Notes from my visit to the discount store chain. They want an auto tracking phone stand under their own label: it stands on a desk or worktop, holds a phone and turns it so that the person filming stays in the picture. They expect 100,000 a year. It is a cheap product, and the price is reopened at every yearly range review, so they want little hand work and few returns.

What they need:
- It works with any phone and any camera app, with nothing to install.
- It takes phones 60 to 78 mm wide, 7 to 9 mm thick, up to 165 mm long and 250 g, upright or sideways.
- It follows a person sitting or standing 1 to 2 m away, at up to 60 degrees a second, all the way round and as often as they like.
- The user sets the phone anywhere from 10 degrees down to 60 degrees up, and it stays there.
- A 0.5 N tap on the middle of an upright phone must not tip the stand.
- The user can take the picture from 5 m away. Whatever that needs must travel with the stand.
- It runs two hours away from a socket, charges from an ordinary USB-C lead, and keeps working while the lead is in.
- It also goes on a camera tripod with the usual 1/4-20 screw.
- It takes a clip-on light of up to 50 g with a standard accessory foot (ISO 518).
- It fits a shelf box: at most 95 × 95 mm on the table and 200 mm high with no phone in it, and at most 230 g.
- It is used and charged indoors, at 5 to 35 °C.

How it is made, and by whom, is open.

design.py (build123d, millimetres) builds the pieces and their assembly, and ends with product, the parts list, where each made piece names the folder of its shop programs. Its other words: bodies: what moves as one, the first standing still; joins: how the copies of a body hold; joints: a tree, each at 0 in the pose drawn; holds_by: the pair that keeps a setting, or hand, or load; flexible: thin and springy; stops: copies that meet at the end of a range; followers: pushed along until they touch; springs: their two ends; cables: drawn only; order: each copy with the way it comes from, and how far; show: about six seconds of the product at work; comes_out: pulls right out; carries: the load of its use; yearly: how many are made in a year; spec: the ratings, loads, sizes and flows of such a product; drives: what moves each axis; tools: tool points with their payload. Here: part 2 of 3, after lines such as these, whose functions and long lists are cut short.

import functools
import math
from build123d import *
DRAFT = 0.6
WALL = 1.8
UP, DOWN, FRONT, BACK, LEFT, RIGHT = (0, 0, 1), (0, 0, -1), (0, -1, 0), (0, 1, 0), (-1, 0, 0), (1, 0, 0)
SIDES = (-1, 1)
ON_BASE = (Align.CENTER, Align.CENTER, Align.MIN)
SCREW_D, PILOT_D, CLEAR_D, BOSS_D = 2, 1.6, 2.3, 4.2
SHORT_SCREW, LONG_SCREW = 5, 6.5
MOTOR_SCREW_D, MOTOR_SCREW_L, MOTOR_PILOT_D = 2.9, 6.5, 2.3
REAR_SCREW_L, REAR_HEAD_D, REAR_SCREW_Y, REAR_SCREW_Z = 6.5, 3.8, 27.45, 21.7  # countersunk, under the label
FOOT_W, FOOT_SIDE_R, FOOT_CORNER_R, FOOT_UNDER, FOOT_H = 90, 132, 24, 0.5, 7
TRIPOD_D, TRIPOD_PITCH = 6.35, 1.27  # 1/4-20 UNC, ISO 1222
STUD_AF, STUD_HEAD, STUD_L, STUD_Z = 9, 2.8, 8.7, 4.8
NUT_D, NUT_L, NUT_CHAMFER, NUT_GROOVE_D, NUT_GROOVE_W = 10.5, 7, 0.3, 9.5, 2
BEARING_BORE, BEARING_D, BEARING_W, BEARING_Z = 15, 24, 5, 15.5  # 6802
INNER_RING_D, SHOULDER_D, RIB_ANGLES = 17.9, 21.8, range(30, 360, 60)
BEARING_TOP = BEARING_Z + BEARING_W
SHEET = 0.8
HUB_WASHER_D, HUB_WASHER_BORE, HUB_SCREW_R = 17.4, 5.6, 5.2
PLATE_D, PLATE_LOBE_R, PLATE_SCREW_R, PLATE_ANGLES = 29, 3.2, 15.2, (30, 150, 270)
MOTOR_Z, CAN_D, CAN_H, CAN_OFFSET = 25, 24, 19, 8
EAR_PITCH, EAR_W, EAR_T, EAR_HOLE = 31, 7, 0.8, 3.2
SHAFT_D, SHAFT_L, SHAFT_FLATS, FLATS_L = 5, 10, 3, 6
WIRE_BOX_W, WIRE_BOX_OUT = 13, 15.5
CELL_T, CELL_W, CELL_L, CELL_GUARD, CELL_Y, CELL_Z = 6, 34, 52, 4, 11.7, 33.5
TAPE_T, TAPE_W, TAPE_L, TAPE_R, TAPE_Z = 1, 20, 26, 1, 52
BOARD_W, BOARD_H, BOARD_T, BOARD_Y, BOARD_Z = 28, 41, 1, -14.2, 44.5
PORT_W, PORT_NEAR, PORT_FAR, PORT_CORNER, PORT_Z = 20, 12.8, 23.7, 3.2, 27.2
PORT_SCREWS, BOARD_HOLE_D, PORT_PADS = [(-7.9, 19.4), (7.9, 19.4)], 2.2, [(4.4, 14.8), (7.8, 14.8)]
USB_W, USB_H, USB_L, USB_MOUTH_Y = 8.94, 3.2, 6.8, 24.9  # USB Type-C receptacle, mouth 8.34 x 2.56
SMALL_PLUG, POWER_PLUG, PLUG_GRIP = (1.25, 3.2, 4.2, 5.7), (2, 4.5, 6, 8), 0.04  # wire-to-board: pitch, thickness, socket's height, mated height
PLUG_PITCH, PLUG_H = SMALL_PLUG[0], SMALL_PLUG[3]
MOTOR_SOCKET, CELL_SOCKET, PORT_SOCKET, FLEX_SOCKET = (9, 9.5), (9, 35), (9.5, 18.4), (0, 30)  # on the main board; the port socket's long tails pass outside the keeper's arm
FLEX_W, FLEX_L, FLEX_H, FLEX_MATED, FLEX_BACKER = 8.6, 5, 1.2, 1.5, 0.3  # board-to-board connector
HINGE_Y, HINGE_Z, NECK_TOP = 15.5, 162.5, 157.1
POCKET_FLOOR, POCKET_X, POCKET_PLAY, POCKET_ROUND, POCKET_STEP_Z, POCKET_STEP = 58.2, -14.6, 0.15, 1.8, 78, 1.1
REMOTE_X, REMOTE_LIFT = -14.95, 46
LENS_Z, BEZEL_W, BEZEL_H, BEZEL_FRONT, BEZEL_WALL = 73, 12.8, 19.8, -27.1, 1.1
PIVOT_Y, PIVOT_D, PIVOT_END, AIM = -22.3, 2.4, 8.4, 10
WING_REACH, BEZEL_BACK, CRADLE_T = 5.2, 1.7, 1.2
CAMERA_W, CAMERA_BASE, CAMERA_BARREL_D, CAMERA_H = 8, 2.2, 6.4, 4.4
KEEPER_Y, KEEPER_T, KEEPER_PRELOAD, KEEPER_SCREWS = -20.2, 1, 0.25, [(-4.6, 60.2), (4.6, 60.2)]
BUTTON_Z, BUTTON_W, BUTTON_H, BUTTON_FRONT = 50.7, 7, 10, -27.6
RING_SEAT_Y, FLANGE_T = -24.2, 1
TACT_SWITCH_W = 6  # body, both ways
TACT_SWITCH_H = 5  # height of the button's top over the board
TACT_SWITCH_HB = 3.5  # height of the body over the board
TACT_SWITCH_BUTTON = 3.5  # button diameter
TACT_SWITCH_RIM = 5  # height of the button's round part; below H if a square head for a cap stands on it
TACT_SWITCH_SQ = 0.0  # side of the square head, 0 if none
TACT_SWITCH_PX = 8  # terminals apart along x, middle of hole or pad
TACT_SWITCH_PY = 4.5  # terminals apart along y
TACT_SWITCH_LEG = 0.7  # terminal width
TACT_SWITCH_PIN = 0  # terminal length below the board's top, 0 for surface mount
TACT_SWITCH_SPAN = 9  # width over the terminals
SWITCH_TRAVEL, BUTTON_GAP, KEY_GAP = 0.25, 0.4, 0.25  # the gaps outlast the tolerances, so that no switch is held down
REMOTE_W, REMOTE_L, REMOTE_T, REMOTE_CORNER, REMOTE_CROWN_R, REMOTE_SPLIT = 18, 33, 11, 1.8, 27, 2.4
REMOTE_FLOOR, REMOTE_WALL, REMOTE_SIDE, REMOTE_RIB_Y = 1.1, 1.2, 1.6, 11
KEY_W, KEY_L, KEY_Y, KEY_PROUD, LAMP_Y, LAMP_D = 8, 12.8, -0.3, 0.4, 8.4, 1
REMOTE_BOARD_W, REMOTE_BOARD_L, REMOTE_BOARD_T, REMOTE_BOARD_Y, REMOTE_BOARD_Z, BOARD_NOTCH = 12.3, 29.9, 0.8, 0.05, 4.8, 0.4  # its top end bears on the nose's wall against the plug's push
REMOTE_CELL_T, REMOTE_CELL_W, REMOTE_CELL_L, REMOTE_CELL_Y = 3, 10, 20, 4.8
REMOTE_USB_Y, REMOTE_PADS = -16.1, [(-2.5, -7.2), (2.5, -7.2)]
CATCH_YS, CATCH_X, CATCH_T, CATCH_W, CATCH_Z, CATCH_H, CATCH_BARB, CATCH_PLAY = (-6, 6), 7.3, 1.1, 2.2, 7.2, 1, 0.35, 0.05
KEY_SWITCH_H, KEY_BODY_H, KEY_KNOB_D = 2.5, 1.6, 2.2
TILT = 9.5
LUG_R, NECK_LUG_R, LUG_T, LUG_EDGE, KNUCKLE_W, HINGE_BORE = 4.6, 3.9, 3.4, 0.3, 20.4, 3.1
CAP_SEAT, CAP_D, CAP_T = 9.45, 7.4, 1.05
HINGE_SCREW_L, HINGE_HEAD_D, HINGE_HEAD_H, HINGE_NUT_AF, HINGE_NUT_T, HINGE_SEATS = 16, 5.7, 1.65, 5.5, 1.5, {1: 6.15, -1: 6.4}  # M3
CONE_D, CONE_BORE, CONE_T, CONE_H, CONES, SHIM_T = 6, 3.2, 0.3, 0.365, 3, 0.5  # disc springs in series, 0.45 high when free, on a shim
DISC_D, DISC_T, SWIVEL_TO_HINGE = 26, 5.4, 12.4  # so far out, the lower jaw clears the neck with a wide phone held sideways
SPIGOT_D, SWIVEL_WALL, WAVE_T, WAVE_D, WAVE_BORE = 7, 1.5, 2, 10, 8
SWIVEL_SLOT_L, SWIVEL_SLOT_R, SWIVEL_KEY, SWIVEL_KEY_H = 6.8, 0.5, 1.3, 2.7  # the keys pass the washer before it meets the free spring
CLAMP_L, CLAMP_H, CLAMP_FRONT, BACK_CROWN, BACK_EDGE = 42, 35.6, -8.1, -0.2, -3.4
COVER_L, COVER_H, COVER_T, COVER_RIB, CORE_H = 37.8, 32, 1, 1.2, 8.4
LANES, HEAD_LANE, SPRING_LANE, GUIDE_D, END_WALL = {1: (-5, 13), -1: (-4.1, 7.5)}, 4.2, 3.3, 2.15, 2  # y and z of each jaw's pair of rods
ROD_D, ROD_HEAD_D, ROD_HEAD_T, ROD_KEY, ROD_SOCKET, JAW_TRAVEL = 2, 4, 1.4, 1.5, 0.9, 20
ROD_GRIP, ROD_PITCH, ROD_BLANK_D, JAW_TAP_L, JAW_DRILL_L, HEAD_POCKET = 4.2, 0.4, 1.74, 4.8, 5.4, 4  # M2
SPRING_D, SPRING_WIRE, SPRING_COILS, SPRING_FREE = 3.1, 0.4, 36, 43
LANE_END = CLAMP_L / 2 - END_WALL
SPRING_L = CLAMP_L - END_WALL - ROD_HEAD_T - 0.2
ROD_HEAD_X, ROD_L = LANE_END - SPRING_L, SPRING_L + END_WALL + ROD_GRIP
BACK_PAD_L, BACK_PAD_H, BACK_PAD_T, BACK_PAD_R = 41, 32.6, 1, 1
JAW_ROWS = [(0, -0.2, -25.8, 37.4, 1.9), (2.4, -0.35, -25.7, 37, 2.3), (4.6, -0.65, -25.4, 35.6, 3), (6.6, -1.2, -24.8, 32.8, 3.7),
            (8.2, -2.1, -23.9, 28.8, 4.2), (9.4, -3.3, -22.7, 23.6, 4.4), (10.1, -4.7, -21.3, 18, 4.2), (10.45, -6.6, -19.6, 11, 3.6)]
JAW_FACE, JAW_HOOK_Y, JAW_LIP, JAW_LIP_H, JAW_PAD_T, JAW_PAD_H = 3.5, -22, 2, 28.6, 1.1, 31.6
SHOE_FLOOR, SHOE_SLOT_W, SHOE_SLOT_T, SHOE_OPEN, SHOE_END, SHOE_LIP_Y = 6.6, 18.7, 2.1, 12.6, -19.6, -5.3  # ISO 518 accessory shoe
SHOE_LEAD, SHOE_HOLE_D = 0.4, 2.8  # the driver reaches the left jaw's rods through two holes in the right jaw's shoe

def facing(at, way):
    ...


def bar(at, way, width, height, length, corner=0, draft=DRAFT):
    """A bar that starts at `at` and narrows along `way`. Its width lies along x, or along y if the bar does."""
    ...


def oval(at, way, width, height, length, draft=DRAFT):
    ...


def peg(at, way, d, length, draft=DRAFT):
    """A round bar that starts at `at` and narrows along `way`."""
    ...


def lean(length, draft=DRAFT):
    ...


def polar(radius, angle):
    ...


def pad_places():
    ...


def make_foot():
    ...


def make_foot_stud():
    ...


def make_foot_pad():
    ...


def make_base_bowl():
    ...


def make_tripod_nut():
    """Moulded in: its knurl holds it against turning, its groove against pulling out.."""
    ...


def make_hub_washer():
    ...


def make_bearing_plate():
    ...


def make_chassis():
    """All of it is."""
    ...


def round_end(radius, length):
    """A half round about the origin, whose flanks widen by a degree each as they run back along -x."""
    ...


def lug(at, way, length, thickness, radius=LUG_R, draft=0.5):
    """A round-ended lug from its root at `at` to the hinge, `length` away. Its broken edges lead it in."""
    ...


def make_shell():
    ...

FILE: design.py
# ---------------------------------------------------------------- knuckle and clamp

def hinge_bore(side):
    """Half the bore, with the cap's seat, and the room for the springs and the screw's head on the right or the nut on the left."""
    way, seat = (side, 0, 0), HINGE_SEATS[side]
    with BuildPart() as bore:
        add(peg((0, SWIVEL_TO_HINGE, 0), way, HINGE_BORE, seat, 0))
        with BuildSketch(facing((side * seat, SWIVEL_TO_HINGE, 0), way)):
            if side > 0:
                Circle(CONE_D / 2 + 0.1)
            else:
                RegularPolygon(HINGE_NUT_AF / 2 + 0.03, 6, major_radius=False)
        extrude(amount=CAP_SEAT - seat, taper=-DRAFT)
        add(peg((side * CAP_SEAT, SWIVEL_TO_HINGE, 0), way, CAP_D + 0.1, 20, 0))
    return bore.part


def make_knuckle():
    outer_t = KNUCKLE_W / 2 - 1.5 * LUG_T
    reach = SWIVEL_TO_HINGE - DISC_T
    with BuildPart() as knuckle:
        add(peg((0, 0, 0), BACK, DISC_D, DISC_T, 1))
        fillet(knuckle.faces().sort_by(Axis.Y)[-1].edges(), 0.4)
        add(lug((0, DISC_T, 0), BACK, reach, LUG_T))
        add([lug((s * (KNUCKLE_W - outer_t) / 2, DISC_T, 0), BACK, reach, outer_t) for s in SIDES])
        # The disc is cored out inside its friction rim, round a spigot, and so are the outer lugs' roots
        add(peg((0, 0, 0), BACK, DISC_D - 3.6, DISC_T - WALL, 0), mode=Mode.SUBTRACT)
        add([bar((s * (KNUCKLE_W - outer_t) / 2, 0, 0), BACK, outer_t - 2.8, 2 * LUG_R - 3.2, SWIVEL_TO_HINGE - CAP_D / 2 - 1.2, 0.6) for s in SIDES], mode=Mode.SUBTRACT)
        add(peg((0, DISC_T - WALL, 0), FRONT, SPIGOT_D + 2 * lean(DISC_T - WALL), DISC_T - WALL + SWIVEL_WALL + WAVE_T))
        add([bar((s * (SWIVEL_SLOT_L - SWIVEL_KEY - 0.1) / 2, -SWIVEL_WALL - WAVE_T, 0), FRONT, SWIVEL_KEY, CLEAR_D - 0.1, SWIVEL_KEY_H, SWIVEL_SLOT_R, 3) for s in SIDES])
        add(peg((0, -SWIVEL_WALL - WAVE_T, 0), BACK, PILOT_D, LONG_SCREW), mode=Mode.SUBTRACT)
        add([hinge_bore(s) for s in SIDES], mode=Mode.SUBTRACT)
    return knuckle.part


def make_hinge_cap():
    with BuildPart() as cap:
        Cylinder(CAP_D / 2, CAP_T, align=ON_BASE)
        chamfer(cap.edges().group_by(Axis.Z)[-1], 0.2)
    return cap.part


def rod_lines():
    """The side that its jaw is on, and the y and z, of each rod."""
    return [(side, y, s * z) for side, (y, z) in LANES.items() for s in SIDES]


def channel(y, z, width, start, end):
    """A round-bottomed groove along the plate, open to its front."""
    with BuildPart() as groove:
        with BuildSketch(Plane.YZ.offset(start)):
            add(round_end(width / 2, y - CLAMP_FRONT).moved(Pos(y, z)))
        extrude(amount=end - start)
    return groove.part


def end_bores(end):
    """In one end wall: two guides for the rods of the jaw that lies there, and two holes that the other jaw's rods go in by."""
    return [peg((end * (LANE_END - 0.1), y, z), (end, 0, 0), GUIDE_D if side == end else HEAD_LANE - 0.05, 20, 0) for side, y, z in rod_lines()]


def make_clamp_plate():
    cover_y = CLAMP_FRONT + COVER_T
    with BuildPart() as lanes:  # they are greased; each narrows where the rod's head ends the jaw's travel
        for side, y, z in rod_lines():
            add([channel(y, z, SPRING_LANE, -CLAMP_L / 2, CLAMP_L / 2), channel(y, z, HEAD_LANE, -side * CLAMP_L / 2, side * (ROD_HEAD_X + JAW_TRAVEL))])
        add(bar((0, CLAMP_FRONT, 0), BACK, CLAMP_L, CORE_H, -SWIVEL_WALL - CLAMP_FRONT))
        add(bar((0, CLAMP_FRONT, 0), BACK, 2 * LANE_END + 2 * lean(LANES[1][0] - CLAMP_FRONT), CLAMP_H, 7), mode=Mode.INTERSECT)
    with BuildPart() as plate:
        with BuildSketch(Plane.YZ) as section:
            with BuildLine():
                ThreePointArc((BACK_EDGE, -CLAMP_H / 2), (BACK_CROWN, 0), (BACK_EDGE, CLAMP_H / 2))
                Polyline((BACK_EDGE, CLAMP_H / 2), (CLAMP_FRONT, CLAMP_H / 2 + 0.1), (CLAMP_FRONT, -CLAMP_H / 2 - 0.1), (BACK_EDGE, -CLAMP_H / 2))
            make_face()
            fillet(section.vertices().group_by(Axis.X)[-1], 1)
        extrude(amount=CLAMP_L / 2, both=True)
        add(bar((0, CLAMP_FRONT, 0), BACK, CLAMP_L, CLAMP_H + 2, 9, draft=0.5), mode=Mode.INTERSECT)
        chamfer([e for e in plate.edges() if abs(e.center().X) > CLAMP_L / 2 - 0.2 and e.center().Y > CLAMP_FRONT + 0.1], 0.25)
        add(peg((0, 0, 0), FRONT, DISC_D - 0.4, 2.5, 0))
        # Under the cover: its step, four lanes for rods and springs, and the swivel's pocket
        add(bar((0, CLAMP_FRONT, 0), BACK, COVER_L + 0.3, COVER_H + 0.2, COVER_T, 0.4, 0), mode=Mode.SUBTRACT)
        add([lanes.part, *end_bores(1), *end_bores(-1)], mode=Mode.SUBTRACT)
        add(peg((0, -SWIVEL_WALL, 0), FRONT, WAVE_D + 0.4, -SWIVEL_WALL - cover_y, -DRAFT), mode=Mode.SUBTRACT)
        add(bar((0, cover_y, 0), BACK, 6.4, 2 * LANES[-1][1], LANES[-1][0] + 0.6 - cover_y), mode=Mode.SUBTRACT)
        add(peg((0, 0, 0), FRONT, SPIGOT_D + 0.2, 3, 0), mode=Mode.SUBTRACT)
    return plate.part


def make_clamp_cover():
    """Lies under the back pad, welded to the plate's step and ribs."""
    y, z = LANES[-1]
    with BuildPart() as cover:
        add(bar((0, CLAMP_FRONT, 0), BACK, COVER_L, COVER_H, COVER_T, 0.6, 0))  # its energy directors melt away in the weld
        add([bar((0, CLAMP_FRONT + COVER_T, s * z), BACK, COVER_L, COVER_RIB, y - HEAD_LANE / 2 - CLAMP_FRONT - COVER_T, draft=0) for s in SIDES])
    return cover.part


def make_back_pad():
    with BuildPart() as pad:
        with BuildSketch():
            RectangleRounded(BACK_PAD_L, BACK_PAD_H, BACK_PAD_R)
        extrude(amount=BACK_PAD_T)
    return pad.part


def jaw_section(x, back, front, height, corner):
    """Bowed on all four sides; at the seam its back follows the plate's."""
    k = height / JAW_ROWS[0][3]
    near, far, h = back + (BACK_EDGE - BACK_CROWN) * k * k, front + 1.1 * k * k, height / 2
    with BuildSketch(Plane.YZ.offset(x)) as section:
        with BuildLine():
            ThreePointArc((near, -h + 0.8), (back, 0), (near, h - 0.8))
            ThreePointArc((near, h - 0.8), ((near + far) / 2, h), (far, h - 0.4))
            ThreePointArc((far, h - 0.4), (front, 0), (far, -h + 0.4))
            ThreePointArc((far, -h + 0.4), ((near + far) / 2, -h), (near, -h + 0.8))
        make_face()
        fillet(section.vertices(), corner)
    return section.sketch


def jaw_mouth(inset=0, height=60):
    """The room for the phone's edge, between the plate's face and the hooked tips."""
    with BuildPart() as mouth:
        with BuildSketch(Plane.XY) as section:
            Polygon((-1, JAW_HOOK_Y - 1 + inset), (JAW_FACE - inset, JAW_HOOK_Y + 0.8 + inset), (JAW_FACE - inset, CLAMP_FRONT - 0.4 - inset), (-1, CLAMP_FRONT + 0.1 - inset), align=None)
            fillet(section.vertices().group_by(Axis.X)[-1], 2.2 - inset)
        extrude(amount=height / 2, both=True)
    return mouth.part


def jaw_lip_relief():
    """Between its two tips the front lip is lower."""
    with BuildPart() as relief:
        with BuildSketch(Plane.XZ.offset(-JAW_HOOK_Y - 3)) as section:
            Polygon((-1, -JAW_LIP_H / 2 - 1.2), (JAW_LIP, -JAW_LIP_H / 2), (JAW_LIP, JAW_LIP_H / 2), (-1, JAW_LIP_H / 2 + 1.2), align=None)
            fillet(section.vertices().group_by(Axis.X)[-1], 1.6)
        extrude(amount=25)
    return relief.part


def jaw_shoe():
    start = 12
    length = start - SHOE_END
    grow = 2 * lean(length, 0.5)
    with BuildPart() as shoe:
        add(bar((SHOE_FLOOR + SHOE_SLOT_T / 2, start, 0), FRONT, SHOE_SLOT_T + grow, SHOE_SLOT_W + grow, length, draft=0.5))
        add(bar((SHOE_FLOOR + 4, start, 0), FRONT, 6, SHOE_OPEN + grow, length, draft=0.5))
        add(bar((SHOE_FLOOR + 4, start, 0), FRONT, 6, SHOE_SLOT_W + grow, start - SHOE_LIP_Y, draft=0.5))
    return shoe.part


def jaw_holes(side):
    return [(0, y, z) for of, y, z in rod_lines() if of == side]


def jaw(side, tapped=True):
    """From its seam along +x. `side` picks its pair of rods."""
    lane, (other_y, other_lane) = LANES[side][1], LANES[-side]
    with BuildPart() as made:
        loft([jaw_section(*row) for row in JAW_ROWS])
        add([jaw_mouth(), jaw_lip_relief(), jaw_shoe()], mode=Mode.SUBTRACT)
        floor = made.faces().filter_by_position(Axis.X, SHOE_FLOOR - 0.2, SHOE_FLOOR + 0.2).sort_by(SortBy.AREA)[-1]
        chamfer(floor.edges().sort_by(Axis.Y)[-1], SHOE_LEAD)
        # Holes for the rods' threads; cored out behind the seam and under the pad
        add([peg(at, RIGHT, ROD_D - ROD_PITCH, JAW_DRILL_L, 0) for at in jaw_holes(side)], mode=Mode.SUBTRACT)
        if tapped:
            add([peg(at, RIGHT, ROD_D, JAW_TAP_L, 0) for at in jaw_holes(side)], mode=Mode.SUBTRACT)
        add(bar((0, -4.6, 0), RIGHT, 4.2, 2 * lane - 5.6, SHOE_FLOOR - 1.5, 1), mode=Mode.SUBTRACT)
        for s in SIDES:
            add(bar((JAW_FACE - 0.5, -15, s * 12.2), RIGHT, 8.4, 2.6, 3.6, 1), mode=Mode.SUBTRACT)
            if side < 0:
                add(bar((0, -5.4, s * other_lane), RIGHT, 2.8, 4, SHOE_FLOOR - 1.5, 1), mode=Mode.SUBTRACT)
            else:  # the left jaw's rods stand out into these pockets until they are screwed home
                add(peg((0, other_y, s * other_lane), RIGHT, HEAD_LANE, HEAD_POCKET), mode=Mode.SUBTRACT)
                add(peg((0, other_y, s * other_lane), RIGHT, SHOE_HOLE_D, SHOE_FLOOR + 0.5, 0), mode=Mode.SUBTRACT)
    return made.part


def make_right_jaw():
    return jaw(1)


def make_left_jaw():
    return jaw(-1)


def jaw_pad_relief():
    return bar((JAW_LIP, JAW_HOOK_Y, 0), LEFT, 8, JAW_LIP_H - 1, 3, draft=0)


def make_jaw_pad():
    with BuildPart() as pad:
        add(jaw_mouth(height=JAW_PAD_H))
        add(jaw_mouth(JAW_PAD_T), mode=Mode.SUBTRACT)
        add(bar((0.7, 0, 0), LEFT, 60, 60, 3, draft=0), mode=Mode.SUBTRACT)
        add(jaw_pad_relief(), mode=Mode.SUBTRACT)
    return pad.part


def make_guide_rod():
    """From under its head along +z. A long screw whose head ends the jaw's travel. It goes in until its plain shank wedges in the jaw, which locks it.."""
    with BuildPart() as rod:
        with Locations((0, 0, -ROD_HEAD_T)):
            Cylinder(ROD_HEAD_D / 2, ROD_HEAD_T, align=ON_BASE)
        Cylinder(ROD_D / 2, ROD_L, align=ON_BASE)
        chamfer(rod.edges().group_by(Axis.Z)[-1], 0.3)
        with BuildSketch(Plane.XY.offset(-ROD_HEAD_T)):
            RegularPolygon(ROD_KEY / 2, 6, major_radius=False)
        extrude(amount=ROD_SOCKET, mode=Mode.SUBTRACT)
    return rod.part


def make_jaw_spring():
    """0.37 N/mm."""
    with BuildPart() as spring:
        Cylinder(SPRING_D / 2, SPRING_L, align=ON_BASE)
        Hole(SPRING_D / 2 - SPRING_WIRE)
    return spring.part


def make_swivel_washer():
    with BuildPart() as washer:
        with BuildSketch():
            Circle(WAVE_D / 2)
            RectangleRounded(SWIVEL_SLOT_L, CLEAR_D, SWIVEL_SLOT_R, mode=Mode.SUBTRACT)
        extrude(amount=SHEET)
    return washer.part


# ---------------------------------------------------------------- boards and bought parts

def make_main_board():
    with BuildPart() as board:
        with BuildSketch():
            RectangleRounded(BOARD_W, BOARD_H, 0.5, align=(Align.CENTER, Align.MIN))
        extrude(amount=BOARD_T)
    return board.part


def port_outline():
    half = [(PORT_W / 2, PORT_NEAR), (PORT_W / 2, PORT_FAR - PORT_CORNER), (PORT_W / 2 - PORT_CORNER, PORT_FAR)]
    return half + [(-x, y) for x, y in reversed(half)]


def make_port_board():
    with BuildPart() as board:
        with BuildSketch():
            Polygon(*port_outline(), align=None)
            with Locations(*PORT_SCREWS):
                Circle(BOARD_HOLE_D / 2, mode=Mode.SUBTRACT)
        extrude(amount=BOARD_T)
    return board.part


def make_remote_board():
    with BuildPart() as board:
        with BuildSketch():
            with Locations((0, REMOTE_BOARD_Y)):
                RectangleRounded(REMOTE_BOARD_W, REMOTE_BOARD_L, 1)
            with Locations(*[(s * (REMOTE_BOARD_W / 2 - BOARD_NOTCH + 1), y) for s in SIDES for y in CATCH_YS]):  # room for the catches to bend
                SlotOverall(CATCH_W + 2.4, 2, rotation=90, mode=Mode.SUBTRACT)
        extrude(amount=REMOTE_BOARD_T)
    return board.part


def make_foam_tape():
    with BuildPart() as tape:
        with BuildSketch():
            RectangleRounded(TAPE_W, TAPE_L, TAPE_R)
        extrude(amount=TAPE_T)
    return tape.part


def make_motor():
    """Its ears' face on z = 0, the shaft toward -z."""
    with BuildPart() as motor:
        with Locations((0, -CAN_OFFSET)):
            Cylinder(CAN_D / 2, CAN_H, align=ON_BASE)
        fillet(motor.edges().group_by(Axis.Z)[-1], 0.8)
        with BuildSketch():
            with Locations((0, -CAN_OFFSET)):
                SlotOverall(EAR_PITCH + EAR_W, EAR_W)
                with GridLocations(EAR_PITCH, 0, 2, 1):
                    Circle(EAR_HOLE / 2, mode=Mode.SUBTRACT)
        extrude(amount=EAR_T)
        add(peg((0, 0, 0), DOWN, 8, 1.5, 0))
        add(bar((0, -CAN_OFFSET - WIRE_BOX_OUT / 2, 1.5), UP, WIRE_BOX_W, WIRE_BOX_OUT, CAN_H - 3, 1, 0))
        add(peg((0, 0, 6), DOWN, SHAFT_D + 0.1, 8, 0), mode=Mode.SUBTRACT)
    return motor.part


def make_motor_shaft():
    with BuildPart() as shaft:
        add(peg((0, 0, 5.5), DOWN, SHAFT_D, SHAFT_L + 5.5, 0))
        chamfer(shaft.edges().group_by(Axis.Z)[0], 0.3)
        add([bar((s * (SHAFT_FLATS / 2 + 1), 0, -SHAFT_L), UP, 2, SHAFT_D, FLATS_L, draft=0) for s in SIDES], mode=Mode.SUBTRACT)
    return shaft.part


def sleeve(outer, bore, length):
    with BuildPart() as made:
        Cylinder(outer / 2, length, align=ON_BASE)
        Hole(bore / 2)
    return made.part


def make_bearing_inner():
    return sleeve(INNER_RING_D, BEARING_BORE, BEARING_W)


def make_bearing_outer():
    with BuildPart() as outer:
        add(sleeve(BEARING_D, INNER_RING_D + 0.2, BEARING_W))
        add([peg((0, 0, z), way, SHOULDER_D - 0.7, 0.3, 0) for z, way in ((0, UP), (BEARING_W, DOWN))], mode=Mode.SUBTRACT)
    return outer.part


def pouch(thickness, width, length, guard):
    """A flat side on z = 0, the length along y, the taped protection board at its +y end."""
    with BuildPart() as cell:
        add(bar((0, 0, thickness / 2), BACK, width, thickness, length - guard, 0.3 * thickness, 0))
        add(bar((0, length - guard, thickness / 2), BACK, width - 1.5, 0.8 * thickness, guard, 0.1 * thickness, 0))
    return cell.part


def make_cell():
    return pouch(CELL_T, CELL_W, CELL_L, CELL_GUARD)


def make_remote_cell():
    return pouch(REMOTE_CELL_T, REMOTE_CELL_W, REMOTE_CELL_L, 2.5)


def make_camera():
    with BuildPart() as camera:
        Box(CAMERA_W, CAMERA_W, CAMERA_BASE, align=ON_BASE)
        Cylinder(CAMERA_BARREL_D / 2, CAMERA_H, align=ON_BASE)
    return camera.part


def make_camera_lens():
    with BuildPart() as lens:
        with Locations((0, 0, CAMERA_H)):
            Cylinder(1, 0.5, align=ON_BASE)
        fillet(lens.edges().group_by(Axis.Z)[-1], 0.4)
    return lens.part


def make_tact_switch_body():
    side, pin = TACT_SWITCH_W / 2, TACT_SWITCH_PX / 2
    leg = [(side - 0.3, 1), (side - 0.3, 1.3), (side + 0.7, 1.3), (side + 0.7, 0.3), (TACT_SWITCH_SPAN / 2, 0.3), (TACT_SWITCH_SPAN / 2, 0), (side + 0.4, 0), (side + 0.4, 1)]
    if TACT_SWITCH_PIN:  # kinked, so that it holds in the board until it is soldered
        leg = [(side - 0.3, 1), (side - 0.3, 1.3), (pin + 0.15, 1.3), (pin + 0.15, 0), (TACT_SWITCH_SPAN / 2, -1), (pin + 0.15, -2), (pin + 0.1, -TACT_SWITCH_PIN),
               (pin - 0.1, -TACT_SWITCH_PIN), (pin - 0.15, -2), (TACT_SWITCH_SPAN / 2 - 0.3, -1), (pin - 0.15, 0), (pin - 0.15, 1)]
    with BuildPart() as body:
        with Locations((0, 0, (TACT_SWITCH_HB - 0.4) / 2)):
            Box(TACT_SWITCH_W, TACT_SWITCH_W, TACT_SWITCH_HB - 0.4)
        with Locations((0, 0, TACT_SWITCH_HB - 0.2)):
            Box(TACT_SWITCH_W - 0.3, TACT_SWITCH_W - 0.3, 0.4)  # the steel cover
        with Locations(*[(s * 0.38 * TACT_SWITCH_W, t * 0.38 * TACT_SWITCH_W, TACT_SWITCH_HB + 0.1) for s in (-1, 1) for t in (-1, 1)]):
            Cylinder(0.07 * TACT_SWITCH_W, 0.2)  # the pegs that rivet it on
        with Locations((0, 0, TACT_SWITCH_HB)):
            Cylinder(TACT_SWITCH_BUTTON / 2 + 0.1, 2.6, mode=Mode.SUBTRACT)
        for y in (-TACT_SWITCH_PY / 2, TACT_SWITCH_PY / 2):
            with BuildSketch(Plane.XZ.offset(y)):
                with BuildLine():
                    Polyline(*leg, close=True)
                make_face()
                mirror(about=Plane.YZ)
            extrude(amount=TACT_SWITCH_LEG / 2, both=True)
    return body.part


def make_tact_switch_button():
    with BuildPart() as button:
        with Locations((0, 0, TACT_SWITCH_HB - 0.8)):
            Cylinder(TACT_SWITCH_BUTTON / 2, TACT_SWITCH_RIM - TACT_SWITCH_HB + 0.8, align=(Align.CENTER, Align.CENTER, Align.MIN))
        chamfer(button.faces().sort_by(Axis.Z)[-1].edges(), 0.15)
        if TACT_SWITCH_SQ:
            with Locations((0, 0, (TACT_SWITCH_RIM + TACT_SWITCH_H) / 2)):
                Box(TACT_SWITCH_SQ, TACT_SWITCH_SQ, TACT_SWITCH_H - TACT_SWITCH_RIM)  # a cap presses onto it
    return button.part

def make_key_switch():
    with BuildPart() as body:
        Box(4.2, 3.2, KEY_BODY_H, align=ON_BASE)
        add(peg((0, 0, KEY_BODY_H), DOWN, KEY_KNOB_D + 0.1, KEY_BODY_H / 2, 0), mode=Mode.SUBTRACT)
    return body.part


def make_key_switch_knob():
    with BuildPart() as knob:
        add(peg((0, 0, KEY_SWITCH_H), DOWN, KEY_KNOB_D, KEY_SWITCH_H - KEY_BODY_H / 2 - SWITCH_TRAVEL, 0))
    return knob.part


def make_usb_socket():
    """On the board's face, its mouth at y = 0 toward +y."""
    with BuildPart() as socket:
        add(bar((0, 0, USB_H / 2), FRONT, USB_W, USB_H, USB_L, 1.3, 0))
        add(oval((0, 0, USB_H / 2), FRONT, 8.34, 2.56, 6.2, 0), mode=Mode.SUBTRACT)
        add(bar((0, -1.7, USB_H / 2), FRONT, 6.7, 0.7, 4.6, draft=0))
    return socket.part


def make_flex_plug(grip=PLUG_GRIP):
    """On the end of the camera's flex, with the stiffener that it is pressed home by."""
    with BuildPart() as plug:
        add(bar((0, 0, FLEX_MATED), DOWN, FLEX_W - 1.6 + grip, FLEX_L - 1.8, FLEX_H, draft=0))
        add(bar((0, 0, FLEX_MATED), UP, FLEX_W, FLEX_L, FLEX_BACKER, draft=0))
    return plug.part


def make_flex_socket():
    with BuildPart() as socket:
        Box(FLEX_W, FLEX_L, FLEX_H, align=ON_BASE)
        add(make_flex_plug(0), mode=Mode.SUBTRACT)
    return socket.part


def wire_plug(ways, kind=SMALL_PLUG, grip=PLUG_GRIP):
    """With a rib on one side as its key."""
    pitch, thickness, _, height = kind
    with BuildPart() as plug:
        add(bar((0, 0, 1), UP, (ways + 0.4) * pitch + grip, thickness - 1.1, height - 1, draft=0))
        add(bar((0, thickness / 2 - 0.4, 1), UP, 0.8, 0.8, height - 1, draft=0))
    return plug.part


def wire_socket(ways, kind=SMALL_PLUG):
    pitch, thickness, height, _ = kind
    with BuildPart() as socket:
        Box((ways + 0.4) * pitch + 1.2, thickness, height, align=ON_BASE)
        add(wire_plug(ways, kind, 0), mode=Mode.SUBTRACT)
    return socket.part


def tapping_screw(d, length):
    with BuildPart() as screw:
        with BuildSketch(Plane.XZ):
            Polygon((0, -length), (0.1 * d, -length), (d / 2, 0.8 * d - length), (d / 2, 0), (0.95 * d, 0), (0.95 * d, 0.48 * d), (0.64 * d, 0.83 * d), (0, 0.83 * d), align=None)
        revolve(axis=Axis.Z)
        add([bar((0, 0, 0.83 * d), DOWN, a * d, b * d, 0.45 * d, draft=0) for a, b in ((1, 0.22), (0.22, 1))], mode=Mode.SUBTRACT)
    return screw.part


def make_rear_screw():
    """From the top of its head."""
    with BuildPart() as screw:
        with BuildSketch(Plane.XZ):
            Polygon((0, -REAR_SCREW_L), (0.2, -REAR_SCREW_L), (SCREW_D / 2, 1.2 - REAR_SCREW_L), (SCREW_D / 2, (SCREW_D - REAR_HEAD_D) / 2), (REAR_HEAD_D / 2, 0), (0, 0), align=None)
        revolve(axis=Axis.Z)
        add([bar((0, 0, 0), DOWN, a, b, 0.7, draft=0) for a, b in ((1.8, 0.44), (0.44, 1.8))], mode=Mode.SUBTRACT)
    return screw.part


def make_hinge_screw():
    with BuildPart() as screw:
        with BuildSketch(Plane.XZ):
            with BuildLine():
                Polyline((1.2, HINGE_HEAD_H), (0, HINGE_HEAD_H), (0, 0), (HINGE_HEAD_D / 2, 0), (HINGE_HEAD_D / 2, 0.3))
                RadiusArc((HINGE_HEAD_D / 2, 0.3), (1.2, HINGE_HEAD_H), -3)
            make_face()
        revolve(axis=Axis.Z)
        add(peg((0, 0, 0), DOWN, 3, HINGE_SCREW_L, 0))
        with BuildSketch(Plane.XY.offset(HINGE_HEAD_H)):
            RegularPolygon(1, 6, major_radius=False)
        extrude(amount=-1.1, mode=Mode.SUBTRACT)
    return screw.part


def make_disc_spring():
    """As it sits, its rim on z = 0."""
    with BuildPart() as spring:
        with BuildSketch(Plane.XZ):
            Polygon((CONE_D / 2, 0), (CONE_D / 2, CONE_T), (CONE_BORE / 2, CONE_H), (CONE_BORE / 2, CONE_H - CONE_T), align=None)
        revolve(axis=Axis.Z)
    return spring.part


def make_hinge_shim():
    return sleeve(CONE_D, 3.05, SHIM_T)


def make_hinge_nut():
    with BuildPart() as nut:
        with BuildSketch():
            RegularPolygon(HINGE_NUT_AF / 2, 6, major_radius=False)
            Circle(1.5, mode=Mode.SUBTRACT)
        extrude(amount=HINGE_NUT_T)
    return nut.part


def make_wave_spring():
    return sleeve(WAVE_D - 0.3, WAVE_BORE, WAVE_T)


# ---------------------------------------------------------------- places

def on(at, way):
    """Stands a piece at `at` with its z along `way`."""
    return facing(at, way).location


CLAMP = Pos(0, HINGE_Y, HINGE_Z) * Rot(X=TILT) * Pos(Y=-SWIVEL_TO_HINGE)
JAW = {1: CLAMP * Pos(X=CLAMP_L / 2), -1: CLAMP * Rot(Y=180) * Pos(X=CLAMP_L / 2)}
REMOTE = Plane((REMOTE_X, 0, POCKET_FLOOR + REMOTE_L / 2), FRONT, LEFT).location
REMOTE_BOARD = REMOTE * Pos(Z=REMOTE_BOARD_Z)
MAIN_BOARD = on((0, BOARD_Y, BOARD_Z), FRONT)
PORT_BOARD = Pos(Z=PORT_Z)
FLEX = MAIN_BOARD * Pos(*FLEX_SOCKET, BOARD_T)
HINGE_STACK = CLAMP * on((HINGE_SEATS[1], SWIVEL_TO_HINGE, 0), RIGHT)
PIVOT = Pos(0, PIVOT_Y, LENS_Z)
SOCKETS = {"motor": MAIN_BOARD * Pos(*MOTOR_SOCKET) * Rot(Z=90) * Rot(Y=180), "cell": MAIN_BOARD * Pos(*CELL_SOCKET) * Rot(Y=180), "port": MAIN_BOARD * Pos(*PORT_SOCKET) * Rot(Y=180)}


def point(place, x=0, y=0, z=0):
    return [round(v, 3) for v in (place * Pos(x, y, z)).position]


def heading(place, way, length=1):
    return [round(length * v, 5) for v in (place * Pos(*way)).position - place.position]


def rod_places(side):
    return [CLAMP * on((side * ROD_HEAD_X, y, z), (side, 0, 0)) for of, y, z in rod_lines() if of == side]


def cone_place(k):
    """The disc springs face up and down in turn."""
    return HINGE_STACK * Pos(Z=SHIM_T + (k + k % 2) * CONE_H) * Rot(X=180 * (k % 2))


def copies(name, first, last):
    return [f"{name}-{k}" for k in range(first, last + 1)]


def wire(d, colour, body, *through):
    return {"d": d, "finish": f"{colour} plastic", "through": [[body, list(at), list(way)] for at, way in through]}


PLUG_Y = BOARD_Y + PLUG_H
CELL_TOP, CELL_MID = CELL_Z + CELL_L, CELL_Y + CELL_T / 2
FLEX_DOWN, FLEX_UP, FLEX_TURN = KEEPER_Y + KEEPER_T + 0.25, BOARD_Y - BOARD_T - 1.3, 57.5


def motor_wire(k, colour):
    z, end = MOTOR_Z + 11 + k * PLUG_PITCH, BOARD_Z + MOTOR_SOCKET[1] + k * PLUG_PITCH
    return wire(0.8, colour, "body", ((WIRE_BOX_W / 2, -21.2, z), RIGHT), ((14.4, -19.3, z + 3), (0.75, 0.4, 0.5)), ((18.2, -12.5, z + 10), (0.1, 0.75, 0.65)),
                ((13.6, -4.2, end - 0.8), (-1, 0, 0.2)), ((MOTOR_SOCKET[0], PLUG_Y, end), FRONT))


def cell_wire(k, colour):
    x, z = CELL_SOCKET[0] + k * PLUG_PITCH, BOARD_Z + CELL_SOCKET[1]
    return wire(1, colour, "body", ((x - 2, CELL_MID, CELL_TOP), UP), ((x - 2, CELL_MID - 4.5, CELL_TOP + 4), FRONT), ((x, PLUG_Y + 2, z), FRONT), ((x, PLUG_Y, z), FRONT))


def charger_wire(side, pad, colour):
    """From under the port board, round the cell's wall and up to the main board; it stays on the chassis."""
    x, z, out = PORT_SOCKET[0] + side * POWER_PLUG[0] / 2, BOARD_Z + PORT_SOCKET[1], 0.7 * side
    return wire(1.1, colour, "body", ((*pad, PORT_Z), DOWN), ((pad[0] + 3.8, pad[1], 22.8 + out), RIGHT), ((16.2, 11.4, 25 + out), (0, -0.9, 0.45)),
                ((15, 6.4 + out, 34), UP), ((14, 4.4 + out, z - 8), UP), ((x, BOARD_Y + POWER_PLUG[3] + 1, z), FRONT), ((x, BOARD_Y + POWER_PLUG[3], z), FRONT))


def remote_wire(x, colour):
    y = REMOTE_CELL_Y - REMOTE_CELL_L / 2
    return wire(0.5, colour, "remote", (point(REMOTE, x, y, REMOTE_FLOOR + REMOTE_CELL_T / 2), heading(REMOTE, FRONT)), (point(REMOTE, x, REMOTE_PADS[0][1], REMOTE_BOARD_Z), heading(REMOTE, UP)))


def moulded(folder, material="ABS", finish="black plastic"):
    return {"folder": folder, "material": material, "finish": finish}


def jaw_threads(side):
    return {"threads": [{"male": False, "d": ROD_D, "pitch": ROD_PITCH, "from": [x, y, z], "to": [x + JAW_TAP_L, y, z]} for x, y, z in jaw_holes(side)]}


def unit(name, material, finish, grams):
    return {"bought": name, "material": material, "finish": finish, "grams": grams}


def put(names, way=None, travel=20):
    step = {"put": [names] if isinstance(names, str) else names}
    return step | {"from": list(way), "travel": travel} if way else step


STEPPER = "small geared stepper 24BYJ48, 5 V 1 W, 1:64, can 24 mm, shaft 5 mm"
CAMERA = "camera module OV2640, 2 megapixel, 8 x 8, on a flex 5 wide"
SWITCH = "tactile switch 6 x 6 x 5, surface mount, 1.6 N"
KEY_SWITCH = "tactile switch 4.2 x 3.2 x 2.5, surface mount, 1.6 N"
PHONE_WAY, CLAMP_BACK = heading(CLAMP, FRONT), heading(CLAMP, BACK)
HINGE = [0, HINGE_Y, HINGE_Z]
TILT_RANGE = [-199.3, 2]
RIGHT_RODS, LEFT_RODS = copies("Guide rod", 1, 2), copies("Guide rod", 3, 4)
FOOT_PADS = copies("Foot pad", 1, len(pad_places()))
PLUGS = ["Motor plug-1", "Supply plug-1", "Charger plug-1"]
DISC_SPRINGS = copies("Disc spring", 1, CONES)
REMOTE_PARTS = ["Remote back-1", "Remote front-1", "Remote board-1", "Remote cell-1", "USB-C socket-2", "Key switch-1"]

product = {
    "name": "Auto tracking phone stand",
    "yearly": 100000,
    "pieces": {
        "Foot": moulded("foot"),
        "Foot stud": {"folder": "foot_stud", "material": "cold-heading steel C10C", "finish": "nickel",
                      "threads": [{"male": True, "d": TRIPOD_D, "pitch": TRIPOD_PITCH, "from": [0, 0, STUD_L], "to": [0, 0, TRIPOD_PITCH]}]},
        "Foot pad": {"folder": "foot_pad", "material": "rubber EPDM", "finish": "black rubber"},
        "Base bowl": moulded("base_bowl"),
        "Tripod nut": {"folder": "tripod_nut", "material": "brass C360", "finish": "brass",
                       "threads": [{"male": False, "d": TRIPOD_D, "pitch": TRIPOD_PITCH, "from": [0, 0, 0], "to": [0, 0, NUT_L]}]},
        "Hub washer": {"folder": "hub_washer", "material": "galvanised steel DX51D", "finish": "zinc steel"},
        "Bearing plate": {"folder": "bearing_plate", "material": "galvanised steel DX51D", "finish": "zinc steel"},
        "Chassis": moulded("chassis"),
        "Shell": moulded("shell"),
        "Front panel": moulded("front_panel"),
        "Camera bezel": moulded("camera_bezel"),
        "Camera cradle": moulded("camera_cradle"),
        "Keeper": moulded("keeper") | {"flexible": True},  # its arms are drawn 0.25 into the bezel's pins, and press with 1.5 N each
        "Light ring": moulded("light_ring", "PC", "#8794a0 plastic"),
        "Power button": moulded("power_button"),
        "Main board": {"folder": "main_board", "material": "FR4", "finish": "green"},
        "Port board": {"folder": "port_board", "material": "FR4", "finish": "green"},
        "Dock pad": {"folder": "dock_pad", "material": "foam", "finish": "black foam"},
        "Foam tape": {"folder": "foam_tape", "material": "foam", "finish": "grey foam"},
        "Remote front": moulded("remote_front"),
        "Remote back": moulded("remote_back"),
        "Remote key": moulded("remote_key"),
        "Remote board": {"folder": "remote_board", "material": "FR4", "finish": "green"},
        "Knuckle": moulded("knuckle", "PC-ABS"),
        "Hinge cap": moulded("hinge_cap"),
        "Swivel washer": {"folder": "swivel_washer", "material": "galvanised steel DX51D", "finish": "zinc steel"},
        "Clamp plate": moulded("clamp_plate"),
        "Clamp cover": moulded("clamp_cover"),
        "Back pad": {"folder": "back_pad", "material": "rubber EPDM", "finish": "black rubber"},
        "Right jaw": moulded("right_jaw") | jaw_threads(1),
        "Left jaw": moulded("left_jaw") | jaw_threads(-1),
        "Jaw pad": moulded("jaw_pad", "rubber EPDM", "black rubber"),
        "Guide rod": {"folder": "guide_rod", "material": "bolt steel 23MnB4", "finish": "nickel",
                      "threads": [{"male": True, "d": ROD_D, "pitch": ROD_PITCH, "from": [0, 0, ROD_L], "to": [0, 0, ROD_L - ROD_GRIP]}]},
        "Jaw spring": {"folder": "jaw_spring", "material": "spring steel", "finish": "steel"},
        "Pan motor": unit(STEPPER, "zinc steel", "zinc steel", 27),
        "Pan motor shaft": unit(STEPPER, "steel", "steel", 2),
        "Bearing inner ring": {"bought": "BEARING 6802"},
        "Bearing outer ring": {"bought": "BEARING 6802"},
        "Cell": unit("lithium pouch cell 603450, 3.7 V, 1.2 Ah, 6 x 34 x 52, with protection board and 10k thermistor, three leads", "cell in aluminium foil", "aluminium", 22),
        "Remote cell": unit("lithium pouch cell 301020, 3.7 V, 55 mAh, with protection board", "cell in aluminium foil", "aluminium", 1.3),
        "Camera": unit(CAMERA, "PC", "black plastic", 0.5),
        "Camera lens": unit(CAMERA, "glass", "#1d3550 plastic", 0.01),
        "Switch": unit(SWITCH, "pa6", "black plastic", 0.25),
        "Switch knob": unit(SWITCH, "pom", "grey plastic", 0.034),
        "Key switch": unit(KEY_SWITCH, "pa6", "black plastic", 0.06),
        "Key switch knob": unit(KEY_SWITCH, "pom", "grey plastic", 0.01),
        "USB-C socket": unit("USB-C receptacle, 6 pins, 5 V 3 A", "stainless steel", "steel", 0.5),
        "Flex socket": unit("board-to-board socket, 24 ways, 0.5 mm, mated height 1.5", "pa6", "black plastic", 0.06),
        "Flex plug": unit("board-to-board plug, 24 ways, 0.5 mm, on the camera's flex", "pa6", "black plastic", 0.05),
        "Motor socket": unit("wire-to-board socket, 1.25 mm, 5 ways, 1 A", "pa6", "white plastic", 0.15),
        "Motor plug": unit("crimp plug, 1.25 mm, 5 ways, 1 A", "pa6", "white plastic", 0.1),
        "Supply socket": unit("wire-to-board socket, 1.25 mm, 3 ways, 1 A", "pa6", "white plastic", 0.1),
        "Supply plug": unit("crimp plug, 1.25 mm, 3 ways, 1 A", "pa6", "white plastic", 0.06),
        "Charger socket": unit("wire-to-board socket, 2 mm, 2 ways, 2 A", "pa6", "white plastic", 0.15),
        "Charger plug": unit("crimp plug, 2 mm, 2 ways, 2 A", "pa6", "white plastic", 0.12),
        "Label": unit("self-adhesive film label 57 x 8.6", "PET", "white plastic", 0.07),
        "Short screw": {"bought": "TAPPING 2x5"},
        "Long screw": {"bought": "TAPPING 2x6.5"},
        "Motor screw": {"bought": "TAPPING 2.9x6.5"},
        "Rear screw": unit("countersunk tapping screw 2 x 6.5", "steel", "zinc steel", 0.14) | {
            "threads": [{"male": True, "d": SCREW_D, "pitch": -0.9, "from": [0, 0, -1], "to": [0, 0, -REAR_SCREW_L]}]},
        # Run down until the springs are flat, then backed off 140 degrees: their 92 N on four faces hold 0.35 N m, and 0.22 after 0.1 of wear.
        "Hinge screw": {"bought": "ISO7380 M3x16"},
        "Disc spring": unit("disc spring 6 x 3.2 x 0.3, DIN 2093, free height 0.45, 92 N at 0.365", "spring steel 51CrV4", "blackened steel", 0.048) | {"flexible": True},
        "Hinge shim": unit("shim ring 3 x 6 x 0.5, steel, DIN 988", "steel strip, cold rolled", "steel", 0.083),
        "Hinge nut": {"bought": "ISO4035 M3"},
        "Wave spring": unit("crest-to-crest wave spring for bore 10 and shaft 7, free height 4, 18 N/mm, 35 N at 2", "spring steel", "steel", 0.15),
    },
    "bodies": {
        "base": ["Foot-1", "Foot stud-1", *FOOT_PADS, "Base bowl-1", "Tripod nut-1", "Bearing inner ring-1", "Hub washer-1", *copies("Short screw", 1, 2), "Pan motor shaft-1"],
        "body": ["Chassis-1", "Bearing outer ring-1", "Bearing plate-1", *copies("Short screw", 3, 9), "Pan motor-1", *copies("Motor screw", 1, 2), "Foam tape-1", "Cell-1", "Main board-1", "Switch-1",
                 "Flex socket-1", "Flex plug-1", "Motor socket-1", "Supply socket-1", "Charger socket-1", *PLUGS, "Port board-1", "USB-C socket-1", "Shell-1", "Dock pad-1",
                 *copies("Long screw", 1, 2), "Rear screw-1", "Label-1", "Front panel-1", "Light ring-1", "Keeper-1"],
        "camera": ["Camera bezel-1", "Camera cradle-1", "Camera-1", "Camera lens-1"],
        "button": ["Power button-1"],
        "switch": ["Switch knob-1"],
        "remote": REMOTE_PARTS,
        "remote key": ["Remote key-1"],
        "key switch": ["Key switch knob-1"],
        "knuckle": ["Knuckle-1", "Hinge screw-1", *DISC_SPRINGS, "Hinge shim-1", "Hinge nut-1", *copies("Hinge cap", 1, 2), "Wave spring-1", "Swivel washer-1", "Long screw-3"],
        "clamp": ["Clamp plate-1", "Clamp cover-1", "Back pad-1", *copies("Jaw spring", 1, 4)],
        "right jaw": ["Right jaw-1", "Jaw pad-1", *RIGHT_RODS],
        "left jaw": ["Left jaw-1", "Jaw pad-2", *LEFT_RODS],
    },
    "joins": [
        ["Foot-1", "Foot stud-1", "overmould"], *[[pad, "Foot-1", "glue"] for pad in FOOT_PADS],
        ["Base bowl-1", "Tripod nut-1", "overmould"],
        ["Bearing inner ring-1", "Base bowl-1", "press"], ["Bearing outer ring-1", "Chassis-1", "press"],
        ["Foam tape-1", "Chassis-1", "glue"], ["Cell-1", "Foam tape-1", "glue"], ["Label-1", "Shell-1", "glue"], ["Dock pad-1", "Shell-1", "glue"],
        *[[part, "Main board-1", "solder"] for part in ("Switch-1", "Flex socket-1", "Motor socket-1", "Supply socket-1", "Charger socket-1")],
        ["USB-C socket-1", "Port board-1", "solder"],
        *[[plug, plug.replace("plug", "socket"), "press"] for plug in [*PLUGS, "Flex plug-1"]],  # they hold by a friction lock and pull out by hand
        ["Front panel-1", "Shell-1", "snap"], ["Camera cradle-1", "Camera bezel-1", "glue"],
        ["Remote front-1", "Remote back-1", "snap"], ["Remote cell-1", "Remote back-1", "glue"], ["USB-C socket-2", "Remote board-1", "solder"], ["Key switch-1", "Remote board-1", "solder"],
        *[[cap, "Knuckle-1", "glue"] for cap in copies("Hinge cap", 1, 2)],  # a tack that peels, so that the hinge screw can be set again
        ["Clamp cover-1", "Clamp plate-1", "weld"], ["Back pad-1", "Clamp cover-1", "glue"], ["Jaw pad-1", "Right jaw-1", "glue"], ["Jaw pad-2", "Left jaw-1", "glue"],
    ],
    "joints": [
        {"name": "pan", "type": "hinge", "on": "base", "moves": "body", "at": [0, 0, BEARING_Z + BEARING_W / 2], "axis": list(UP)},
        {"name": "tilt", "type": "hinge", "on": "body", "moves": "knuckle", "at": HINGE, "axis": list(RIGHT), "range": TILT_RANGE, "holds_by": ["Knuckle-1", "Shell-1"]},
        {"name": "roll", "type": "hinge", "on": "knuckle", "moves": "clamp", "at": point(CLAMP), "axis": CLAMP_BACK, "holds_by": ["Wave spring-1", "Clamp plate-1"]},
        {"name": "right jaw", "type": "slide", "on": "clamp", "moves": "right jaw", "at": point(JAW[1], y=LANES[1][0]), "axis": list(RIGHT), "range": [0, JAW_TRAVEL]},
        {"name": "left jaw", "type": "slide", "on": "clamp", "moves": "left jaw", "at": point(JAW[-1], y=LANES[-1][0]), "axis": list(LEFT), "range": [0, JAW_TRAVEL]},
        {"name": "camera aim", "type": "hinge", "on": "body", "moves": "camera", "at": point(PIVOT), "axis": list(RIGHT), "range": [-AIM, AIM], "holds_by": ["Camera bezel-1", "Keeper-1"]},
        {"name": "button", "type": "slide", "on": "body", "moves": "button", "at": [0, RING_SEAT_Y, BUTTON_Z], "axis": list(BACK), "range": [0, BUTTON_GAP + SWITCH_TRAVEL], "holds_by": "hand"},
        {"name": "switch", "type": "slide", "on": "body", "moves": "switch", "at": [0, BOARD_Y - BOARD_T - TACT_SWITCH_HB, BUTTON_Z], "axis": list(BACK), "range": [0, SWITCH_TRAVEL]},
        {"name": "remote", "type": "slide", "on": "body", "moves": "remote", "at": point(REMOTE), "axis": list(UP), "range": [0, REMOTE_LIFT], "comes_out": True, "holds_by": ["Dock pad-1", "Remote back-1"]},
        {"name": "remote key", "type": "slide", "on": "remote", "moves": "remote key", "at": point(REMOTE, 0, KEY_Y, REMOTE_T), "axis": list(RIGHT), "range": [0, KEY_GAP + SWITCH_TRAVEL], "holds_by": "hand"},
        {"name": "key switch", "type": "slide", "on": "remote", "moves": "key switch", "at": point(REMOTE_BOARD, 0, KEY_Y, REMOTE_BOARD_T + KEY_BODY_H), "axis": list(RIGHT), "range": [0, SWITCH_TRAVEL]},
    ],
    "followers": [{"joint": "switch", "between": ["Switch knob-1", "Power button-1"], "toward": -1}, {"joint": "key switch", "between": ["Key switch knob-1", "Remote key-1"], "toward": -1}],
    "stops": [
        *[{"joint": "tilt", "at": at, "between": ["Knuckle-1", "Shell-1"]} for at in TILT_RANGE],
        *[{"joint": "camera aim", "at": s * AIM, "between": ["Camera bezel-1", "Front panel-1"]} for s in SIDES],
        {"joint": "right jaw", "at": 0, "between": ["Right jaw-1", "Clamp plate-1"]}, {"joint": "right jaw", "at": JAW_TRAVEL, "between": [RIGHT_RODS[0], "Clamp plate-1"]},
        {"joint": "left jaw", "at": 0, "between": ["Left jaw-1", "Clamp plate-1"]}, {"joint": "left jaw", "at": JAW_TRAVEL, "between": [LEFT_RODS[0], "Clamp plate-1"]},
        {"joint": "button", "at": 0, "between": ["Power button-1", "Light ring-1"]}, {"joint": "switch", "at": SWITCH_TRAVEL, "between": ["Switch knob-1", "Switch-1"]},
        {"joint": "remote", "at": 0, "between": ["Remote back-1", "Shell-1"]},
        {"joint": "remote key", "at": 0, "between": ["Remote key-1", "Remote front-1"]}, {"joint": "key switch", "at": SWITCH_TRAVEL, "between": ["Key switch knob-1", "Key switch-1"]},
    ],
    "springs": [{"copy": f"Jaw spring-{k}", "from": ["clamp", point(place, z=SPRING_L)], "to": [body, point(place)]}
                for k, (body, place) in enumerate([(body, place) for body, side in (("right jaw", 1), ("left jaw", -1)) for place in rod_places(side)], 1)],
    # The stepper gives 0.03 N m at a crawl and about half of that at full speed; a phone of 250 g asks 0.004 to reach it in 0.2 s.
    "drives": [{"joint": "pan", "by": ["Pan motor-1", "Pan motor shaft-1"], "rated": 0.015, "peak": 0.03, "speed": 60}],
    "tools": [{"on": "Back pad-1", "at": point(CLAMP, y=CLAMP_FRONT - BACK_PAD_T - 4), "payload_kg": 0.25}],
    # VIN: USB-C 5 V, 1.1 A at most -> 1.5 A self-resetting fuse on the port board -> two wires -> main board J2 -> TP4056 charger, 0.5 A.
    # VBAT: cell 3.7 V, 1.2 Ah, protected -> three wires -> J1 -> 1.1 A self-resetting fuse. The thermistor in the cell's wrap lets it charge from 1 to 43 degrees C.
    # VSYS: VIN through a diode while the lead is in, else VBAT through a MOSFET. The lead carries the stand, and the charger sees the cell alone.
    # VSW: VSYS through a latch that the button sets and the processor holds, 0.62 A while the motor runs. Off, the cell gives 15 microamperes.
    # +5V: MT3608 boost from VSW, 0.3 A -> ULN2003V12 -> five wires from J3 -> the stepper's four phases, 0.2 A, none at rest. It has no brake and no encoder.
    # +3V3, 0.3 A in all: processor, flash, and the camera's +2V8 and +1V2, by its flex in J4.
    # Stop: the processor reads the button and shuts the driver off; on a long press it drops the latch. No wire crosses the pan joint.
    # Remote: its own protected 3.7 V 55 mAh cell, on two soldered leads, charged at 40 mA from its own USB-C socket; 3 V for its radio.
    "cables": [
        *[motor_wire(k - 2, colour) for k, colour in enumerate(("blue", "pink", "yellow", "orange", "red"))],
        *[cell_wire(k - 1, colour) for k, colour in enumerate(("red", "white", "black"))],
        *[charger_wire(*lead) for lead in zip(SIDES, PORT_PADS, ("red", "black"))],
        *[remote_wire(x, colour) for (x, _), colour in zip(REMOTE_PADS, ("red", "black"))],
        {"d": 0.15, "finish": "orange plastic", "through": [
            ["camera", point(PIVOT, 0, BEZEL_BACK - 0.6, -CAMERA_W / 2), list(DOWN)], ["camera", point(PIVOT, 0, BEZEL_BACK + CRADLE_T, -CAMERA_W / 2 - 2.6), [0, 0.45, -0.9]],
            ["body", [0, FLEX_DOWN, 62], list(DOWN)], ["body", [0, FLEX_DOWN, FLEX_TURN], list(DOWN)], ["body", [0, (FLEX_DOWN + FLEX_UP) / 2, FLEX_TURN - (FLEX_UP - FLEX_DOWN) / 2], list(BACK)],
            ["body", [0, FLEX_UP, FLEX_TURN], list(UP)], ["body", point(FLEX, 0, -FLEX_L / 2, FLEX_MATED + 0.1), list(UP)]]},
    ],
    "order": [
        {"group": "foot", "steps": [put("Foot stud-1"), put("Foot-1", UP), put(FOOT_PADS, DOWN, 5)]},
        {"group": "chassis", "steps": [put("Chassis-1"), put(["Bearing outer ring-1", "Bearing inner ring-1"], DOWN), put("Bearing plate-1", DOWN), put(copies("Short screw", 3, 5), DOWN)]},
        {"group": "main board", "steps": [put("Main board-1"), put(["Switch-1", "Switch knob-1"], FRONT), put("Flex socket-1", FRONT), put(["Motor socket-1", "Supply socket-1", "Charger socket-1"], BACK)]},
        {"group": "port board", "steps": [put("Port board-1"), put("USB-C socket-1", UP)]},
        {"group": "shell", "steps": [put("Shell-1"), put("Dock pad-1", LEFT)]},
        {"group": "camera", "steps": [put("Camera cradle-1"), put(["Camera-1", "Camera lens-1"], FRONT), put("Camera bezel-1", FRONT)]},
        {"group": "panel", "steps": [put("Front panel-1"), put("Light ring-1", BACK), put("Power button-1", BACK), put("@camera", BACK), put("Keeper-1", BACK), put(copies("Short screw", 8, 9), BACK)]},
        {"group": "right jaw", "steps": [put("Right jaw-1"), put("Jaw pad-1", LEFT)]},
        {"group": "left jaw", "steps": [put("Left jaw-1"), put("Jaw pad-2", RIGHT)]},
        # Springs and rods slide in free from the plate's ends; the rods' own threads draw the springs up.
        {"group": "clamp", "steps": [put("Knuckle-1"), put("Clamp plate-1", PHONE_WAY), put("Wave spring-1", PHONE_WAY), put("Swivel washer-1", PHONE_WAY), put("Long screw-3", PHONE_WAY),
                                     put("Clamp cover-1", PHONE_WAY), put("Back pad-1", PHONE_WAY), put(copies("Jaw spring", 3, 4), RIGHT, 45), put(LEFT_RODS, RIGHT, 50),
                                     put("@right jaw", RIGHT), put(copies("Jaw spring", 1, 2), LEFT, 45), put(RIGHT_RODS, LEFT, 50), put("@left jaw", LEFT)]},
        {"group": "hinge screw", "steps": [put("Hinge screw-1"), *[put(name, LEFT) for name in [*DISC_SPRINGS[::-1], "Hinge shim-1"]]]},
        {"group": "remote board", "steps": [put("Remote board-1"), put("USB-C socket-2", RIGHT), put(["Key switch-1", "Key switch knob-1"], LEFT)]},
        {"group": "remote", "steps": [put("Remote back-1"), put("Remote cell-1", LEFT), put("@remote board", LEFT), put("Remote key-1", LEFT), put("Remote front-1", LEFT)]},
        put("Tripod nut-1"), put("Base bowl-1", UP), put("@chassis", UP), put("Hub washer-1", UP, 60), put(copies("Short screw", 1, 2), UP, 60),
        put(["Pan motor-1", "Pan motor shaft-1"], UP, 60), put(copies("Motor screw", 1, 2), UP, 50),
        {"put": ["@port board"], "path": [[0, -1.5, 0], [0, 0, 50]]}, put(copies("Short screw", 6, 7), UP, 50),
        *[{"put": [name], "path": [[0, 3, 0], [0, 0, 55]]} for name in ("Foam tape-1", "Cell-1")],
        put("@main board", UP, 30), put(PLUGS, BACK, 8),
        put("@shell", UP, 80), put(copies("Long screw", 1, 2), DOWN, 80), put("Rear screw-1", BACK), put("Label-1", BACK, 30),
        # The panel waits 14 out and 20 down, clear of the window's upper half, while the flex's plug is pressed on from the front.
        put("Flex plug-1", FRONT), {"put": ["@panel"], "path": [[0, -14, 0], [0, 0, -20]]},
        put("@clamp", UP), put("Hinge nut-1", LEFT, 10), put("@hinge screw", RIGHT, 25), put("Hinge cap-1", LEFT, 10), put("Hinge cap-2", RIGHT, 10),
        put("@remote", UP, 45), put("@foot", DOWN),
    ],
    "show": [
        {"move": {"right jaw": 13, "left jaw": 13}, "seconds": 0.8},
        {"move": {"tilt": -25, "roll": -90, "camera aim": -AIM}, "seconds": 1.2},
        {"move": {"button": BUTTON_GAP + SWITCH_TRAVEL}, "seconds": 0.2},
        {"move": {"button": 0}, "light": True, "seconds": 0.2},
        {"move": {"pan": 70}, "seconds": 1.3},
        {"move": {"pan": -120}, "seconds": 3.2},
        {"move": {"pan": 0, "tilt": 0, "roll": 0, "camera aim": 0}, "seconds": 2},
    ],
    "carries": [{"on": ["Clamp plate-1"], "newtons": 2.5}],
    "spec": {"size": [90, 90, 180], "grams": 200, "volts": 3.7, "watts": 2.2, "run_hours": 2, "mates": [["Tripod nut-1", "1/4-20"]]},
}

if __name__ == "__main__":
    short_screw, long_screw, motor_screw = tapping_screw(SCREW_D, SHORT_SCREW), tapping_screw(SCREW_D, LONG_SCREW), tapping_screw(MOTOR_SCREW_D, MOTOR_SCREW_L)
    foot_pad, jaw_pad, rod, spring, cap, usb = make_foot_pad(), make_jaw_pad(), make_guide_rod(), make_jaw_spring(), make_hinge_cap(), make_usb_socket()
    cone = make_disc_spring()
    camera, switch = PIVOT * on((0, BEZEL_BACK, 0), FRONT), MAIN_BOARD * Pos(0, BUTTON_Z - BOARD_Z, BOARD_T) * Rot(Z=90)
    key_switch = REMOTE_BOARD * Pos(0, KEY_Y, REMOTE_BOARD_T)
    assembly = Compound(children=[
        Pos() * make_foot(),  # Foot-1
        Pos(Z=STUD_Z) * make_foot_stud(),  # Foot stud-1
        *[Pos(x, y) * foot_pad for x, y in pad_places()],  # Foot pad
        Pos() * make_base_bowl(),  # Base bowl-1
        Pos(Z=FOOT_H) * make_tripod_nut(),  # Tripod nut-1
        Pos(Z=BEARING_Z) * make_bearing_inner(),  # Bearing inner ring-1
        Pos(Z=BEARING_Z) * make_bearing_outer(),  # Bearing outer ring-1
        Pos(Z=BEARING_TOP) * make_hub_washer(),  # Hub washer-1
        *[Pos(s * HUB_SCREW_R, 0, BEARING_TOP + SHEET) * short_screw for s in SIDES],  # Short screw
        Pos() * make_chassis(),  # Chassis-1
        Pos(Z=BEARING_Z - SHEET) * make_bearing_plate(),  # Bearing plate-1
        *[on((*polar(PLATE_SCREW_R, angle), BEARING_Z - SHEET), DOWN) * short_screw for angle in PLATE_ANGLES],  # Short screw
        Pos(Z=MOTOR_Z) * make_motor(),  # Pan motor-1
        Pos(Z=MOTOR_Z) * make_motor_shaft(),  # Pan motor shaft-1
        *[Pos(s * EAR_PITCH / 2, -CAN_OFFSET, MOTOR_Z + EAR_T) * motor_screw for s in SIDES],  # Motor screw
        on((0, CELL_Y - TAPE_T, TAPE_Z), BACK) * make_foam_tape(),  # Foam tape-1
        on((0, CELL_Y + CELL_T, CELL_Z), FRONT) * make_cell(),  # Cell-1
        MAIN_BOARD * make_main_board(),  # Main board-1
        switch * make_tact_switch_body(),  # Switch-1
        switch * make_tact_switch_button(),  # Switch knob-1
        FLEX * make_flex_socket(),  # Flex socket-1
        FLEX * make_flex_plug(),  # Flex plug-1
        SOCKETS["motor"] * wire_socket(5),  # Motor socket-1
        SOCKETS["motor"] * wire_plug(5),  # Motor plug-1
        SOCKETS["cell"] * wire_socket(3),  # Supply socket-1
        SOCKETS["cell"] * wire_plug(3),  # Supply plug-1
        SOCKETS["port"] * wire_socket(2, POWER_PLUG),  # Charger socket-1
        SOCKETS["port"] * wire_plug(2, POWER_PLUG),  # Charger plug-1
        PORT_BOARD * make_port_board(),  # Port board-1
        PORT_BOARD * Pos(0, USB_MOUTH_Y, BOARD_T) * usb,  # USB-C socket-1
        *[Pos(x, y, PORT_Z + BOARD_T) * short_screw for x, y in PORT_SCREWS],  # Short screw
        Pos() * make_shell(),  # Shell-1
